Subject: runner gripper for our take-out robots

Hello,

We build take-out robots for injection moulding machines and need a small pneumatic runner chuck. It reaches into the open mould, pinches the sprue or runner, holds it while the arm withdraws, and drops it over a granulator. Marks on the runner don't matter. We would take 1,500 a year.

The runners weigh up to 70 g. They are 2 to 5 mm thick where the jaw tips take them, and may stand 1 mm off centre; the gripper must not bend them over. The arm accelerates at up to 20 m/s². We want 12 N at the tip of each jaw at 5 bar. The line can rise to 6 bar. Each gripper gets one 3/2 valve and one 4 x 2.5 tube, and no wiring.

Space is tight. The gripper works in a 10 mm gap between two rows of part grippers, so nothing on it may be thicker than that. It may be 26 mm wide in any jaw position and 85 mm long with its air connection, and may weigh 30 g. The jaws must reach at least 17 mm beyond the body.

Some of our arms have holders for an 8 h9 shank, which clamp 10 mm of it and are open behind. Others have a flat plate with three M3 screws: two 12 mm apart, and one midway between them but 19.5 mm further forward. One gripper must suit both.

Expect 60 °C, release agent and oil mist. It should last 3 million cycles.

Our aim is 35 euros each. We assume you have the usual turning, milling, grinding and sheet metal work in house, with moulders, foundries, platers, heat treaters, spring makers and component dealers to call on.

Regards,
Purchasing, robot division

**Design reasoning**

**What a 70 g runner asks of the tips**

The arm's start and the weight together load the grip with 0.07 × (9.81 + 20) = 2.1 N. Two tips at 12 N, with a friction factor of 0.3, hold 2 × 0.3 × 12 = 7.2 N. Jaws that swing hold less on a thick runner, because their faces splay. On 5 mm each face stands 4.2° open, and the hold against a straight pull falls to about 5.4 N. That is still 2.6 times the load.

A 5 mm runner that stands 1 mm off centre needs 5 + 2 × 1 = 7 mm between the open tips. The jaws give 8.6 mm.

**A cylinder that fits a 10 mm gap**

The front mounting screw stands on the centre line. An axial piston would need a rod along that line to drive a wedge between the jaws, and the screw crosses its path. I lay the cylinder across the body instead, at x = 13 from the rear face, between the screws. Two pistons lie in it back to back, and each pushes the tail of one jaw outward. The tails keep the pistons in, so the bore needs no caps.

A round bore loses on thickness. With 1.35 mm walls in 10 mm it can be 7.3 mm across, which gives 42 mm² and 21 N at 5 bar. After 2 N of seal drag and the return spring, that leaves about 6.5 N at the tip. An oval bore of 12.3 x 6.3 mm has 69 mm² and gives 34.5 N, in a block only 9 mm thick.

Its flat walls carry the pressure. Taken as a strip clamped at both edges, the stress at 6 bar is 0.6 × 12.3² / (2 × 1.35²) = 25 MPa, which is low for 6061-T6, whose fatigue strength is about 95 MPa.

**Levers, and the 12 N**

The pivots stand at x = 25, 7 mm either side of the centre. The piston acts 12 mm behind the pivot and the tip is 27.2 mm ahead of it. At 5 bar, with the jaws shut:

- piston: (34.5 − 2) × 12 = 390 N mm
- spring: 10.9 × 4.5 = 49 N mm
- friction at pivot and piston nose: about 12 N mm
- tip: (390 − 49 − 12) / 27.2 = 12.1 N

That has almost nothing in hand. A longer tail would give more, but it would push the bore toward the rear screws and swing out further as the jaws shut. The gripper is already 23.3 mm wide then, against 20.9 mm open.

**Jaws that follow the runner**

Gear teeth between the jaws would keep them central, and would then push an off-centre runner over by up to 1 mm. I leave the jaws unlinked. They share one air chamber and one spring, so they settle where the runner stands. One jaw can pass the middle by 0.7 mm at its tip before its heel meets the body's nose. The price is that they don't centre: a sideways load can move the runner until a jaw meets its stop, and empty jaws may shut a little to one side.

**Air closes, a spring opens**

With one air line, a spring must drive one way. A closing spring would hold the runner if the air failed. It would need 12 × 27.2 = 326 N mm at each jaw, and the pistons would have to beat it. Below 4.2 bar they could not, and the runner would hang over the granulator. So air closes and the spring opens.

One spring lies across the body, 4.6 mm ahead of the pivots, and pushes both jaws apart. A separate spring for each jaw, resting on the 6 mm web between the jaw slots, would have only 3.2 mm of length.

The spring is stainless, 4.2 mm across, of 0.6 mm wire with 13 active coils, and 16.8 mm long when free. It works between 12.4 and 11.0 mm at about 1.9 N/mm, so it gives 8.2 to 10.9 N. Its shear stress when shut is 8 × 10.9 × 3.6 / (π × 0.6³) × 1.25 = 580 MPa, before the tilt of its seats adds some. A peg on each jaw holds its ends.

With the jaws nearly open, the spring returns only about 8.2 × 4.7 / 12 = 3.2 N to each piston. The seals must therefore slide lightly, which speaks for lip seals with 0.15 mm of squeeze on the bore.

**Pivots in 9 mm of aluminium**

At 6 bar a pivot carries 41 + 15 + 11 = 67 N. A hardened 2 mm dowel takes that in double shear, at 67 / (2 × 3.14) = 11 MPa where it could bear hundreds, and the pressure in the jaw's bore is about 11 MPa, which suits a greased plain bearing; its wear belongs in the life test. Needle bearings would not fit. The dowels are pressed into both walls of the body. Anodising closes the reamed holes by 0.01 mm, which gives a fit 0.006 to 0.022 mm tight.

**Materials and processes at 1,500 a year**

The body is milled from 6061-T6 bar, with its shank turned in one piece. It comes to between 9 and 10 g; in steel it would be near 28 g, almost the whole mass limit. A die-casting tool would still leave the bore, slots and pin holes to machine. The anodised skin is the bore's running face, so there is no liner. The slots are open to the sides, where a side cutter reaches them.

The jaws need hard teeth and a slim lever, so they are 42CrMo4. There are 3,000 a year, and each has two crossing sets of grooves on its face. Cutting those from bar would take much of a 35 euro price. Investment casting gives the teeth and the spring peg with the shape. Only the lever faces, the gate and the pivot hole are machined. Then the teeth are induction hardened and the jaw is chrome plated. The jaw is symmetrical about its mid-plane, so one casting turned over serves both sides.

The pistons are moulded in acetal and the seals in nitrile rubber. The dowels, the barb fitting and its gasket are bought.

**Where the tube goes**

A barb on the side of the block would stand well outside the 26 mm width. The holder is open behind, so the M3 port goes in the shank's end, and a 2.5 mm passage runs along the shank, between the rear screws, into the middle of the bore. The same passage vents it. The straight barb brings the length to 73 mm. Nothing else needs routing.

**Assembly and service**

Each greased seal is stretched over its piston, and the pair goes into the bore lips first. The mouth is 0.2 mm wider a side than the bore, and a radius leads the lip in. The first jaw goes into its slot and its dowel is pressed in, with a shim to keep the side play. The spring enters from the other side. The second jaw is held against it while its dowel goes in. The fitting and the label come last.

The dowel holes run right through, so a dowel can be driven out from below to reach a worn seal.

**Check against the brief**

- Tip force, 12 N at 5 bar: to be tested. It is 12.1 N on paper, but with 3 N of seal drag it would be 11.7 N and miss. The oval bore must then be made longer; each millimetre adds 1.4 N.
- Payload, 70 g at 20 m/s²: met against a straight pull, by 2.6 times on a 5 mm runner, if the friction factor of 0.3 holds. Below 0.16 that runner slips, and oil or release agent may bring this about: the pull must be measured on oily runners, and the teeth made coarser if it falls short. Whether a long runner twists in the tips is to be tested.
- Runners of 2 to 5 mm, 1 mm off centre: met for room at the tips, with 8.6 mm of opening. How hard the first jaw to touch pushes the runner depends on how evenly the seals drag; to be tested.
- 6 bar: met, with 25 MPa in the bore's wall against 95 MPa, and under 200 MPa in the jaw's tail against a yield strength of about 600 MPa for the casting, which must be quenched and tempered.
- One valve, one tube, no wiring: met.
- Thickness 10 mm: met, 9.1 mm with the label.
- Width 26 mm: met, 23.3 mm with the jaws shut.
- Length 85 mm: met, 73 mm.
- Reach 17 mm: met, 19.1 mm shut and 19.7 mm open.
- Mass 30 g: met by estimate, under 27 g; to be weighed.
- Shank and plate: met. The shank is 7.98 mm across and 11.7 mm long, and the three M3 holes match the plate.
- 60 °C, release agent and oil mist: to be tested.
- 3 million cycles: to be tested, the spring and seals first.
- 35 euros: not costed; the castings, the mouldings and the body's machining have to be priced first. The cast teeth, the bore without liner or caps, and the single jaw shape serve it.

Some weak spots remain. If the air fails, the jaws open and drop the runner. A check valve ahead of the 3/2 valve would keep the pressure up for a time; whether the robot can have one is a question to the buyer. Opening depends on seal drag staying below about 3 N a piston, which must be measured before release, also warm and after a long stand. The unlinked jaws let a held runner shift sideways, by up to 2.5 mm from the middle; the buyer has yet to say if there is room for that. And each seal must stretch to 1.8 times its length to pass its piston's flange, which is to be tested.

design.py (build123d, millimetres) builds the pieces and their assembly, and ends with product, the parts list, where each made piece names the folder of its shop programs. Its other words: bodies: what moves as one, the first standing still; joins: how the copies of a body hold; joints: a tree, each at 0 in the pose drawn; stops: copies that meet at the end of a range; followers: pushed along until they touch; springs: their two ends; order: each copy with the way it comes from, and how far; show: about six seconds of the product at work; stands: false if it is held, hung or bolted down; mounted: what a wall, door or bench holds; part_of: the larger machine; yearly: how many are made in a year; spec: the ratings, loads, sizes and flows of such a product; drives: what moves each axis; tools: tool points with their payload.

FILE: design.py
"""Pneumatic runner chuck: two lever jaws, closed by two oval pistons and opened by a spring."""
from math import acos, atan2, cos, degrees, hypot, pi, radians, sin, sqrt, tan

from build123d import *


# Body: x from the rear face to the tips, the underside on z = 0
BODY_L, BODY_W, BODY_T = 33, 18, 9
MID = BODY_T / 2
FRONT_X, CORNER = 32.5, 3  # the front is set back beside the nose, and its corners are cut off
NOSE_W, NOSE_R = 5, 2.5  # its flanks keep the radius of the end mill
BEVEL, SIDE_CHAMFER, REAR_CHAMFER = 2, 0.5, 0.3
SHANK_D, SHANK_L = 7.98, 11.7  # 8 h9, for a shank holder of 8 mm
SHANK_CHAMFER, SHANK_ROOT_R = 0.5, 0.2
M3, M3_PITCH, M3_SINK = 3, 0.5, 3.3
MOUNT_HOLES = [(3, 6), (3, -6), (22.5, 0)]  # M3; tapped through
PORT_DEPTH = 4.5  # air port M3 x 0.5
AIR_D = M3 - M3_PITCH  # the port's tap drill runs on into the bore
BORE_X, BORE_L, BORE_H = 13, 12.3, 6.3  # oval cylinder across the body; behind its mouth
MOUTH_RELIEF, MOUTH_CHAMFER = 0.2, 0.1  # the mouth is wider than the seal, whose lip passes the jaw slot's edges without touching
LEAD_DEPTH, LEAD_R = 0.6, 2.4  # from that depth a radius leads into the bore at 24 degrees; it ends 0.7 under the slot's floor
PIVOT_X, PIVOT_Y = 25, 7
SLOT_FLOOR, SLOT_R, SLOT_X = 3, 9, 28.4  # the slot's floor and its run-out about SLOT_X
SPRING_X, SPRING_HOLE = 29.6, 5  # the spring's hole is wider than the slots, and notches their walls at the front corners

# Pivot pin: a hardened dowel 2 p6 x 8 with rounded ends, pressed into both walls.
# The holes are reamed H7 and close by 0.01 in anodising: 0.006 to 0.022 tight, which the 1 mm of wall outside them bears.
PIN_HOLE, PIN_SINK = 2, 2.6
PIN_D, PIN_L, PIN_END_R = PIN_HOLE + 0.01, 8, 0.35

# Jaw: x along the gripping face from the pivot, y outward
OPEN, SHUT = 8, -1  # degrees to the body's axis
HEAD_T, TAIL_T, EDGE_R = 6, 3.5, 0.25
SLOT_W = TAIL_T + 0.15  # running play
GRIP_Y, HEEL_X, TIP_X = -6.5, 8.3, 27.2
RUN_OUT = 0.4  # the head's rounded edges run out so far beyond the gripping face
KNEE_X, TAIL_X, TAIL_OUT = -6.5, -15.4, 4.4
END_L, END_CUT = 1.2, 0.7  # the tail's end is bevelled all round
TAIL_IN = 2  # the face that the piston pushes
TAPER = 13.5  # of the back, from the knee to the tip
SHOULDER_R, TIP_R, POINT_R, KNEE_R, END_R = 2.5, 1.2, 1.2, 4, 0.6
HUB_R, HUB_BLEND, SEAT_BLEND = 2.2, 2.2, 0.8
PIVOT_HOLE = PIN_HOLE + 0.03  # running fit on the dowel
TOOTH_PITCH, TOOTH_DEPTH, TOOTH_ANGLE = 0.8, 0.33, 45  # two sets of 90 degree grooves
TOOTH_STEP = TOOTH_PITCH / cos(radians(TOOTH_ANGLE))
TOOTH_START, TOOTH_COUNT = 5.6, 22
SEAT_IN = 1.2  # the spring's seat lies so far inside the pivot
SEAT_SQUARE = 3  # at this angle, the middle of the swing, seat and peg are true to the spring's hole, so the spring bows alike to both sides
SEAT_END, GUSSET_Y = 7, -3.7  # a gusset runs from the seat's end to the heel
PEG_D, PEG_TIP_D, PEG_H = 2.5, 1.9, 1  # on the seat, inside the spring's end

# Piston: z along the stroke, from the boss on its back to the crown
PISTON_PLAY, FLANGE_PLAY, PISTON_CHAMFER = 0.2, 0.3, 0.3
BOSS_D, BOSS_H, FLANGE_T, GROOVE_W, LAND_T = 2, 0.4, 1.1, 2.6, 2.1
CROWN_R, CROWN_H, CROWN_W = 5, 0.8, 3
GROOVE_DEPTH = 2.15  # from the bore's wall
GROOVE_Z = BOSS_H + FLANGE_T
LAND_Z = GROOVE_Z + GROOVE_W
PISTON_L = LAND_Z + LAND_T + CROWN_H

# Lip seal, drawn free: its lips stand into bore and groove by their squeeze
SEAL_W, SEAL_HEEL, SEAL_VALLEY = 2.3, 1.9, 0.3
LIP_T, LIP_L, LIP_BACK = 0.9, 1.5, 0.9  # the lips flare from LIP_BACK on, so that only a narrow band rubs
LIP_BEVEL, LIP_EDGE = 0.25, 0.45  # each lip is bevelled at its end, so that its sealing edge lies LIP_EDGE behind the end face
BORE_SQUEEZE, GROOVE_SQUEEZE = 0.15, 0.2  # the sliding lip is the lighter one, so that the spring brings the piston back

# Opening spring: greased, with room to bow in its hole; it returns each piston with 3 N or more
SPRING_D, SPRING_WIRE, SPRING_COILS, SPRING_FREE = 4.2, 0.6, 13, 16.8

# Barb fitting M3 for tube 4 x 2.5, and its gasket, which is drawn at its free thickness
HEX_AF, HEX_L, HEX_CHAMFER, HEX_TURN = 4.5, 2.3, 0.25, 10
FITTING_BORE = 1.2
STUD_L = 3.6  # M3 x 0.5
NECK_D, NECK_L, NECK_R = 2.4, 1.8, 0.3
BARB_D, BARB_L, BARB_LAND, BARB_TIP_D, BARB_TIP_L = 3.4, 1.7, 0.2, 2, 0.6
GASKET_D, GASKET_T = 4.7, 0.4
GASKET_SQUEEZED = 0.8 * GASKET_T

# Type label, without its print
LABEL_X, LABEL_W, LABEL_R, LABEL_T = 12.8, 15, 1, 0.1

BAR_RATED, BAR_MOST, GRIP_FORCE = 5, 6, 12  # the grip is what is left at BAR_RATED, after the spring, 2 N of seal drag and the pivot's friction
PISTON_AREA = (BORE_L - BORE_H) * BORE_H + pi * BORE_H**2 / 4
FORCE_RATED, FORCE_MOST = int(PISTON_AREA * BAR_RATED / 10), int(PISTON_AREA * BAR_MOST / 10)


def on_jaw(x, y, angle=OPEN):
    """Where a point of the left jaw lies on the body."""
    a = radians(angle)
    return PIVOT_X + x * cos(a) - y * sin(a), PIVOT_Y + x * sin(a) + y * cos(a)


def back_y(x):
    """The jaw's sloping back at x."""
    return TAIL_OUT - (x - KNEE_X) * tan(radians(TAPER))


def seat_y(x):
    """The lever's inner face, on which the spring sits, at x."""
    return -SEAT_IN / cos(radians(SEAT_SQUARE)) - x * tan(radians(SEAT_SQUARE))


def piston_y(angle):
    """The back of the piston whose crown touches the tail at that angle of the jaw."""
    a = radians(angle)
    return PIVOT_Y + (TAIL_IN - CROWN_R) / cos(a) + (BORE_X - PIVOT_X) * tan(a) + CROWN_R - PISTON_L


# A jaw that finds nothing to meet goes a little past the middle, until its heel lies on the nose.
LAST = degrees(atan2(-GRIP_Y, HEEL_X) - acos((BODY_L - PIVOT_X) / hypot(HEEL_X, GRIP_Y)))
PISTON_Y = piston_y(OPEN)
STROKE_SHUT, STROKE = piston_y(SHUT) - PISTON_Y, piston_y(LAST) - PISTON_Y
PEG_X, PEG_Y = on_jaw(SPRING_X - PIVOT_X, -SEAT_IN, OPEN - SEAT_SQUARE)  # the left peg's foot, with the jaw open
SPRING_L = 2 * PEG_Y
SEAL_Y = PISTON_Y + LAND_Z - SEAL_W
FITTING_X = -SHANK_L - GASKET_SQUEEZED
NOSE_RUN = sqrt(NOSE_R**2 - (NOSE_R - BODY_L + FRONT_X) ** 2)


def both(stroke):
    return {"left piston": round(stroke, 2), "right piston": round(stroke, 2)}


def corner(sketch, x, y):
    return sketch.vertices().sort_by_distance((x, y, 0))[0]


def slot_outline():
    # the left jaw's slot; its shallow rear part is the opening stop, on which the tail lies
    with BuildSketch() as slot:
        with Locations((SLOT_X, SLOT_FLOOR + SLOT_R)):
            Circle(SLOT_R)
            Rectangle(SLOT_R, 2 * SLOT_R, align=(Align.MIN, Align.CENTER))
        with Locations(Location(on_jaw(0, TAIL_IN), OPEN)):
            Rectangle(PIVOT_X - BORE_X, TAIL_OUT, align=(Align.MAX, Align.MIN))
    return slot.sketch


def make_body():
    side = BODY_W / 2
    with BuildPart() as body:
        with BuildSketch():
            with BuildLine():
                Polyline((0, 0), (0, side - REAR_CHAMFER), (REAR_CHAMFER, side), (FRONT_X - CORNER, side),
                         (FRONT_X, side - CORNER), (FRONT_X, NOSE_W / 2 + NOSE_RUN))
                RadiusArc((FRONT_X, NOSE_W / 2 + NOSE_RUN), (BODY_L, NOSE_W / 2), -NOSE_R)
                Polyline((BODY_L, NOSE_W / 2), (BODY_L, 0), (0, 0))
            make_face()
            mirror(about=Plane.XZ)
        extrude(amount=BODY_T)
        # bevel in front, chamfers at the rear and along the sides
        with BuildSketch(Plane.XZ) as flank:
            Rectangle(BODY_L, BODY_T, align=Align.MIN)
            chamfer(flank.vertices().group_by(Axis.X)[-1], BEVEL)
            chamfer(flank.vertices().group_by(Axis.X)[0], REAR_CHAMFER)
        extrude(amount=BODY_W, both=True, mode=Mode.INTERSECT)
        with BuildSketch(Plane.YZ) as section:
            Rectangle(BODY_W, BODY_T, align=(Align.CENTER, Align.MIN))
            chamfer(section.vertices(), SIDE_CHAMFER)
        extrude(amount=BODY_L, mode=Mode.INTERSECT)
        # shank
        with BuildSketch(Plane.YZ):
            with Locations((0, MID)):
                Circle(SHANK_D / 2)
        extrude(amount=-SHANK_L)
        rims = body.edges().filter_by(GeomType.CIRCLE).filter_by(lambda e: abs(e.radius - SHANK_D / 2) < 0.01).sort_by(Axis.X)
        chamfer(rims[0], SHANK_CHAMFER)
        fillet(rims[-1], SHANK_ROOT_R)
        # cylinder, with a lead-in for the seals at both mouths
        with BuildSketch(Plane.XZ):
            with Locations((BORE_X, MID)):
                SlotOverall(BORE_L, BORE_H)
        extrude(amount=BODY_W, both=True, mode=Mode.SUBTRACT)
        with BuildPart(mode=Mode.SUBTRACT) as mouths:
            with BuildSketch(Plane.XZ.offset(side)):
                with Locations((BORE_X, MID)):
                    SlotOverall(BORE_L + 2 * MOUTH_RELIEF, BORE_H + 2 * MOUTH_RELIEF)
            extrude(amount=-LEAD_DEPTH - LEAD_R)
            fillet(mouths.faces().sort_by(Axis.Y)[-1].edges(), LEAD_R)
            mirror(about=Plane.XZ)
        flanks = body.faces().filter_by(Plane.XZ).sort_by(Axis.Y)
        chamfer([edge for face in (flanks[0], flanks[-1]) for edge in face.inner_wires()[0].edges()], MOUTH_CHAMFER)
        # air port and passage
        with Locations(Plane((-SHANK_L, 0, MID), z_dir=(-1, 0, 0))):
            CounterSinkHole(M3 / 2, M3_SINK / 2, PORT_DEPTH, 90)
            Hole(AIR_D / 2, SHANK_L + BORE_X)
        # jaw slots
        with BuildSketch(Plane.XY.offset(MID)):
            add(slot_outline())
            mirror(about=Plane.XZ)
        extrude(amount=SLOT_W / 2, both=True, mode=Mode.SUBTRACT)
        # spring hole
        with Locations(Plane((SPRING_X, side, MID), z_dir=(0, 1, 0))):
            Hole(SPRING_HOLE / 2, BODY_W)
        # mounting holes and pin holes, countersunk on both faces
        for z, turn in ((BODY_T, 0), (0, 180)):
            with Locations(*[Location((x, y, z), (turn, 0, 0)) for x, y in MOUNT_HOLES]):
                CounterSinkHole(M3 / 2, M3_SINK / 2, BODY_T, 90)
            with Locations(*[Location((PIVOT_X, y, z), (turn, 0, 0)) for y in (PIVOT_Y, -PIVOT_Y)]):
                CounterSinkHole(PIN_HOLE / 2, PIN_SINK / 2, BODY_T, 90)
    return body.part


def jaw_form():
    """The jaw's cast shape: lever, head, teeth and the spring's peg."""
    face_y, lap_x, lap_y = GRIP_Y - RUN_OUT, HEEL_X + 2 * SHOULDER_R, GRIP_Y + 1
    flank = (TOOTH_DEPTH + TOOTH_PITCH / 2) / 2
    with BuildPart() as form:
        with BuildSketch() as lever:
            Polygon((TAIL_X + END_L, TAIL_IN), (0, TAIL_IN), (0, seat_y(0)), (SEAT_END, seat_y(SEAT_END)), (HEEL_X, GUSSET_Y),
                    (HEEL_X, lap_y), (lap_x, lap_y), (lap_x, back_y(lap_x)), (KNEE_X, TAIL_OUT), (TAIL_X + END_CUT, TAIL_OUT),
                    (TAIL_X, TAIL_OUT - END_CUT), align=None)
            Circle(HUB_R)
            fillet(lever.vertices().sort_by(Axis.X)[:3], END_R)
            fillet(corner(lever, KNEE_X, TAIL_OUT), KNEE_R)
            fillet(corner(lever, -HUB_R, TAIL_IN), HUB_BLEND)
            fillet([corner(lever, HUB_R, seat_y(HUB_R)), corner(lever, SEAT_END, seat_y(SEAT_END)), corner(lever, HEEL_X, GUSSET_Y)], SEAT_BLEND)
        extrude(amount=TAIL_T / 2, both=True)
        fillet(form.faces().filter_by(Plane.XY).edges(), EDGE_R)
        with BuildSketch(Plane.XZ):
            Polygon((TAIL_X, TAIL_T / 2 - END_CUT), (TAIL_X + 2 * END_L, TAIL_T / 2 + END_CUT), (TAIL_X, TAIL_T), align=None)
            mirror(about=Plane.XZ)
        extrude(amount=-2 * TAIL_OUT, mode=Mode.SUBTRACT)
        with BuildPart() as head:
            with BuildSketch() as plan:
                Polygon((HEEL_X, face_y), (TIP_X, face_y), (TIP_X, back_y(TIP_X)), (HEEL_X, back_y(HEEL_X)), align=None)
                fillet(corner(plan, HEEL_X, back_y(HEEL_X)), SHOULDER_R)
                fillet(corner(plan, TIP_X, back_y(TIP_X)), TIP_R)
                fillet(corner(plan, TIP_X, face_y), POINT_R)
            extrude(amount=HEAD_T / 2, both=True)
            fillet(head.faces().filter_by(Plane.XY).edges(), EDGE_R)
        split(bisect_by=Plane.XZ.offset(-GRIP_Y), keep=Keep.BOTTOM)
        # two crossing sets of grooves leave the pointed teeth
        for lean in (TOOTH_ANGLE, -TOOTH_ANGLE):
            with BuildSketch(*[Location((TOOTH_START + k * TOOTH_STEP, GRIP_Y + TOOTH_DEPTH, 0), (0, lean, 0)) for k in range(TOOTH_COUNT)]):
                Polygon((0, 0), (-flank, -flank), (flank, -flank), align=None)
            extrude(amount=HEAD_T, both=True, mode=Mode.SUBTRACT)
        with Locations(Rotation(0, 0, -SEAT_SQUARE) * Location((SPRING_X - PIVOT_X, -SEAT_IN, 0), (90, 0, 0))):
            Cone(PEG_D / 2, PEG_TIP_D / 2, PEG_H, align=(Align.CENTER, Align.CENTER, Align.MIN))
    return form.part


def make_jaw():
    with BuildPart() as jaw:
        add(jaw_form())
        with Locations(Location((0, 0, TAIL_T / 2)), Location((0, 0, -TAIL_T / 2), (180, 0, 0))):
            CounterSinkHole(PIVOT_HOLE / 2, PIN_SINK / 2, TAIL_T, 90)
    return jaw.part


def make_piston():
    with BuildPart() as piston:
        with BuildSketch(Plane.XY.offset(BOSS_H)):
            SlotOverall(BORE_L - FLANGE_PLAY, BORE_H - FLANGE_PLAY)
        extrude(amount=FLANGE_T)
        with BuildSketch(Plane.XY.offset(GROOVE_Z)):
            SlotOverall(BORE_L - 2 * GROOVE_DEPTH, BORE_H - 2 * GROOVE_DEPTH)
        extrude(amount=GROOVE_W)
        with BuildSketch(Plane.XY.offset(LAND_Z)):
            SlotOverall(BORE_L - PISTON_PLAY, BORE_H - PISTON_PLAY)
        extrude(amount=LAND_T)
        ends = piston.faces().sort_by(Axis.Z)
        chamfer(ends[0].edges() + ends[-1].edges(), PISTON_CHAMFER)
        # the crown keeps the contact near the axis as the tail tilts
        with BuildSketch(Plane.XZ):
            with Locations((0, PISTON_L - CROWN_R)):
                Circle(CROWN_R)
            with Locations((0, PISTON_L)):
                Rectangle(BORE_L, CROWN_H, align=(Align.CENTER, Align.MAX), mode=Mode.INTERSECT)
        extrude(amount=CROWN_W / 2, both=True)
        # the boss keeps the air inlet clear
        Cylinder(BOSS_D / 2, BOSS_H, align=(Align.CENTER, Align.CENTER, Align.MIN))
    return piston.part


def make_seal():
    """The lips stand on z = 0 and face the air."""
    outer, inner, heel = GROOVE_DEPTH / 2 + BORE_SQUEEZE, -GROOVE_DEPTH / 2 - GROOVE_SQUEEZE, SEAL_HEEL / 2
    with BuildPart() as seal:
        with BuildSketch(mode=Mode.PRIVATE) as middle:
            SlotOverall(BORE_L - GROOVE_DEPTH, BORE_H - GROOVE_DEPTH)
        with BuildSketch(Plane.YZ.offset((BORE_L - BORE_H) / 2)):
            with Locations(((BORE_H - GROOVE_DEPTH) / 2, 0)):
                Polygon((outer - LIP_T, 0), (outer - LIP_BEVEL, 0), (outer, LIP_EDGE), (heel, LIP_BACK), (heel, SEAL_W),
                        (-heel, SEAL_W), (-heel, LIP_BACK), (inner, LIP_EDGE), (inner + LIP_BEVEL, 0), (inner + LIP_T, 0),
                        (-SEAL_VALLEY / 2, LIP_L), (SEAL_VALLEY / 2, LIP_L), align=None)
        sweep(path=middle.wire())
    return seal.part


def make_spring():
    with BuildPart() as spring:
        with BuildSketch():
            Circle(SPRING_D / 2)
            Circle(SPRING_D / 2 - SPRING_WIRE, mode=Mode.SUBTRACT)
        extrude(amount=SPRING_L)
    return spring.part


def make_pin():
    with BuildPart() as pin:
        Cylinder(PIN_D / 2, PIN_L, align=(Align.CENTER, Align.CENTER, Align.MIN))
        fillet(pin.edges().filter_by(GeomType.CIRCLE), PIN_END_R)
    return pin.part


def make_fitting():
    """The hexagon stands on z = 0, the stud points to -z."""
    first, second = HEX_L + NECK_L, HEX_L + NECK_L + BARB_L
    tip, rim = second + BARB_L + BARB_TIP_L, HEX_AF / 2 + HEX_CHAMFER / tan(radians(30))
    with BuildPart() as fitting:
        with BuildSketch(Plane.XZ) as half:
            Polygon((FITTING_BORE / 2, -STUD_L), (AIR_D / 2, -STUD_L), (M3 / 2, M3_PITCH / 2 - STUD_L), (M3 / 2, 0),
                    (HEX_AF / 2, 0), (rim, HEX_CHAMFER), (rim, HEX_L - HEX_CHAMFER), (HEX_AF / 2, HEX_L),
                    (NECK_D / 2, HEX_L), (NECK_D / 2, first), (BARB_D / 2, first), (BARB_D / 2, first + BARB_LAND),
                    (NECK_D / 2, second), (BARB_D / 2, second), (BARB_D / 2, second + BARB_LAND),
                    (BARB_TIP_D / 2, second + BARB_L), (BARB_TIP_D / 2, tip), (FITTING_BORE / 2, tip), align=None)
            fillet([corner(half, NECK_D / 2, HEX_L), corner(half, BARB_TIP_D / 2, tip)], NECK_R)
        revolve(axis=Axis.Z)
        with BuildSketch():
            Circle(HEX_AF)
            RegularPolygon(HEX_AF / 2, 6, major_radius=False, mode=Mode.SUBTRACT)
        extrude(amount=HEX_L, mode=Mode.SUBTRACT)
    return fitting.part


def make_gasket():
    with BuildPart() as gasket:
        with BuildSketch():
            Circle(GASKET_D / 2)
            Circle(M3 / 2, mode=Mode.SUBTRACT)
        extrude(amount=GASKET_T)
    return gasket.part


def make_label():
    with BuildPart() as label:
        with BuildSketch():
            RectangleRounded(LABEL_W, LABEL_W, LABEL_R)
        extrude(amount=LABEL_T)
    return label.part


if __name__ == "__main__":
    body, jaw, piston, seal, pin = make_body(), make_jaw(), make_piston(), make_seal(), make_pin()
    assembly = Compound(children=[
        Location((0, 0, 0)) * body,  # Body-1
        Location((PIVOT_X, PIVOT_Y, MID), (0, 0, OPEN)) * jaw,  # Jaw-1
        Location((PIVOT_X, -PIVOT_Y, MID), (180, 0, OPEN)) * jaw,  # Jaw-2
        Location((PIVOT_X, PIVOT_Y, 0)) * pin,  # Pivot pin-1
        Location((PIVOT_X, -PIVOT_Y, 0)) * pin,  # Pivot pin-2
        Location((BORE_X, PISTON_Y, MID), (-90, 0, 0)) * piston,  # Piston-1
        Location((BORE_X, -PISTON_Y, MID), (90, 0, 0)) * piston,  # Piston-2
        Location((BORE_X, SEAL_Y, MID), (-90, 0, 0)) * seal,  # Lip seal-1
        Location((BORE_X, -SEAL_Y, MID), (90, 0, 0)) * seal,  # Lip seal-2
        Location((PEG_X, PEG_Y, MID), (90, 0, 0)) * make_spring(),  # Opening spring-1
        Location((-SHANK_L, 0, MID), (0, -90, 0)) * make_gasket(),  # Gasket-1
        Location((FITTING_X, 0, MID), (0, -90, 30 - HEX_TURN)) * make_fitting(),  # Barb fitting-1
        Location((LABEL_X, 0, BODY_T)) * make_label(),  # Label-1
    ])

product = {
    "name": "Pneumatic runner chuck",
    "yearly": 1500,
    "part_of": "take-out robot of an injection moulding machine",
    "pieces": {
        "Body": {"folder": "body", "material": "aluminium 6061-T6", "finish": "#b4b45a anodised aluminium"},
        "Jaw": {"folder": "jaw", "material": "alloy steel 42CrMo4", "finish": "satin chrome"},
        "Piston": {"folder": "piston", "material": "acetal (POM)", "finish": "black plastic"},
        "Lip seal": {"folder": "lip_seal", "material": "rubber NBR", "finish": "black rubber"},
        "Opening spring": {"folder": "opening_spring", "material": "stainless steel 304", "finish": "stainless steel"},
        "Label": {"folder": "label", "material": "PET", "finish": "white plastic"},
        "Pivot pin": {"bought": "dowel pin 2 p6 x 8, hardened and ground stainless steel", "material": "stainless steel 420", "finish": "stainless steel", "grams": 0.19},
        "Barb fitting": {"bought": "barb fitting M3 for air tube 4 x 2.5, nickel-plated brass", "material": "brass C360", "finish": "nickel", "grams": 0.7,
                         "threads": [{"male": True, "d": M3, "pitch": M3_PITCH, "from": [0, 0, 0], "to": [0, 0, -STUD_L]}]},
        "Gasket": {"bought": "sealing washer M3, NBR on steel", "material": "rubber NBR", "finish": "black rubber", "grams": 0.02},
    },
    "bodies": {
        "body": ["Body-1"],
        "left jaw": ["Jaw-1"],
        "right jaw": ["Jaw-2"],
        "left piston": ["Piston-1", "Lip seal-1"],
        "right piston": ["Piston-2", "Lip seal-2"],
    },
    "joins": [["Pivot pin-1", "Body-1", "press"], ["Pivot pin-2", "Body-1", "press"], ["Label-1", "Body-1", "glue"]],
    # Each range is one side's whole travel with the other side open; together the jaws meet at SHUT, 9 degrees each. The pistons end where the jaws do.
    "joints": [
        {"name": "left piston", "type": "slide", "on": "body", "moves": "left piston", "at": [BORE_X, PISTON_Y + LAND_Z, MID], "axis": [0, 1, 0], "range": [0, round(STROKE, 2)]},
        {"name": "right piston", "type": "slide", "on": "body", "moves": "right piston", "at": [BORE_X, -PISTON_Y - LAND_Z, MID], "axis": [0, -1, 0], "range": [0, round(STROKE, 2)]},
        {"name": "left jaw", "type": "hinge", "on": "body", "moves": "left jaw", "at": [PIVOT_X, PIVOT_Y, MID], "axis": [0, 0, -1], "range": [0, round(OPEN - LAST, 1)]},
        {"name": "right jaw", "type": "hinge", "on": "body", "moves": "right jaw", "at": [PIVOT_X, -PIVOT_Y, MID], "axis": [0, 0, 1], "range": [0, round(OPEN - LAST, 1)]},
    ],
    "stops": [
        {"joint": "left jaw", "at": 0, "between": ["Jaw-1", "Body-1"]},
        {"joint": "right jaw", "at": 0, "between": ["Jaw-2", "Body-1"]},
        {"joint": "left jaw", "at": round(OPEN - LAST, 1), "between": ["Jaw-1", "Body-1"]},
        {"joint": "right jaw", "at": round(OPEN - LAST, 1), "between": ["Jaw-2", "Body-1"]},
    ],
    "followers": [
        {"joint": "left jaw", "between": ["Jaw-1", "Piston-1"], "toward": -1},
        {"joint": "right jaw", "between": ["Jaw-2", "Piston-2"], "toward": -1},
    ],
    "springs": [{"copy": "Opening spring-1", "from": ["left jaw", [PEG_X, PEG_Y, MID]], "to": ["right jaw", [PEG_X, -PEG_Y, MID]]}],
    # Supply: air at 0.25 to 0.6 MPa from the robot's 3/2 valve, through the fitting and the shank to the room between the pistons. Nothing is electric.
    # The forces are pressure times area, before the seal's friction; the air only closes, and the spring drives back
    "drives": [
        {"joint": "left piston", "by": ["Body-1", "Piston-1"], "rated": FORCE_RATED, "peak": FORCE_MOST, "speed": 50},
        {"joint": "right piston", "by": ["Body-1", "Piston-2"], "rated": FORCE_RATED, "peak": FORCE_MOST, "speed": 50},
    ],
    "tools": [{"on": "Jaw-1", "at": [*on_jaw(TIP_X - 4, GRIP_Y), MID], "payload_kg": 0.07}],
    "order": [
        {"put": ["Body-1"]},
        {"group": "left plunger", "steps": [{"put": ["Piston-1"]}, {"put": ["Lip seal-1"], "from": [0, -1, 0], "travel": 6}]},
        {"put": ["@left plunger"], "from": [0, 1, 0], "travel": 12},
        {"group": "right plunger", "steps": [{"put": ["Piston-2"]}, {"put": ["Lip seal-2"], "from": [0, 1, 0], "travel": 6}]},
        {"put": ["@right plunger"], "from": [0, -1, 0], "travel": 12},
        {"put": ["Jaw-1"], "from": [0, 1, 0], "travel": 12},
        {"put": ["Pivot pin-1"], "from": [0, 0, 1], "travel": 12},  # pressed down to the anvil, flush with the underside, with a shim beside the jaw to keep its play
        {"put": ["Opening spring-1"], "from": [0, -1, 0], "travel": 18},
        {"put": ["Jaw-2"], "from": [0, -1, 0], "travel": 12},  # held against the spring until its pin is in
        {"put": ["Pivot pin-2"], "from": [0, 0, 1], "travel": 12},
        {"group": "air inlet", "steps": [{"put": ["Barb fitting-1"]}, {"put": ["Gasket-1"], "from": [1, 0, 0], "travel": 6}]},
        {"put": ["@air inlet"], "from": [-1, 0, 0], "travel": 8},  # screwed in with thread locker, a sixth of a turn past touching
        {"put": ["Label-1"], "from": [0, 0, 1], "travel": 6},
    ],
    "show": [
        {"move": both(STROKE_SHUT), "seconds": 1},  # air on: the jaws shut
        {"move": both(STROKE_SHUT), "seconds": 0.6},
        {"move": both(0), "seconds": 1},  # vented: the spring opens them
        {"move": both(STROKE_SHUT * 2 / 3), "seconds": 0.8},  # as far as on a runner of 3 mm
        {"move": both(STROKE_SHUT * 2 / 3), "seconds": 0.6},
        {"move": both(STROKE_SHUT), "seconds": 0.6},
        {"move": both(0), "seconds": 1.2},
    ],
    "stands": False,
    "mounted": ["Body-1"],
    "spec": {
        "grams": 27,
        "flows": [{"of": "air", "bar": BAR_MOST, "in": [FITTING_X - HEX_L - NECK_L - 2 * BARB_L, 0, MID], "out": [BORE_X + BORE_H / 2, 0, MID], "bore": 1}],
        "work": [{"drive": f"{side} piston", "by": "fluid", "out": f"{side} jaw", "travel": OPEN - SHUT, "newtons": GRIP_FORCE * TIP_X, "rated": FORCE_RATED} for side in ("left", "right")],
        "loads": [{"in": "Body-1", "bar": BAR_MOST},
                  {"on": "Jaw-1", "newtons": FORCE_MOST, "way": [0, 1, 0], "at": [*on_jaw(BORE_X - PIVOT_X, TAIL_IN), MID]}],
        "mates": [["Body-1", "M3"]],
    },
}
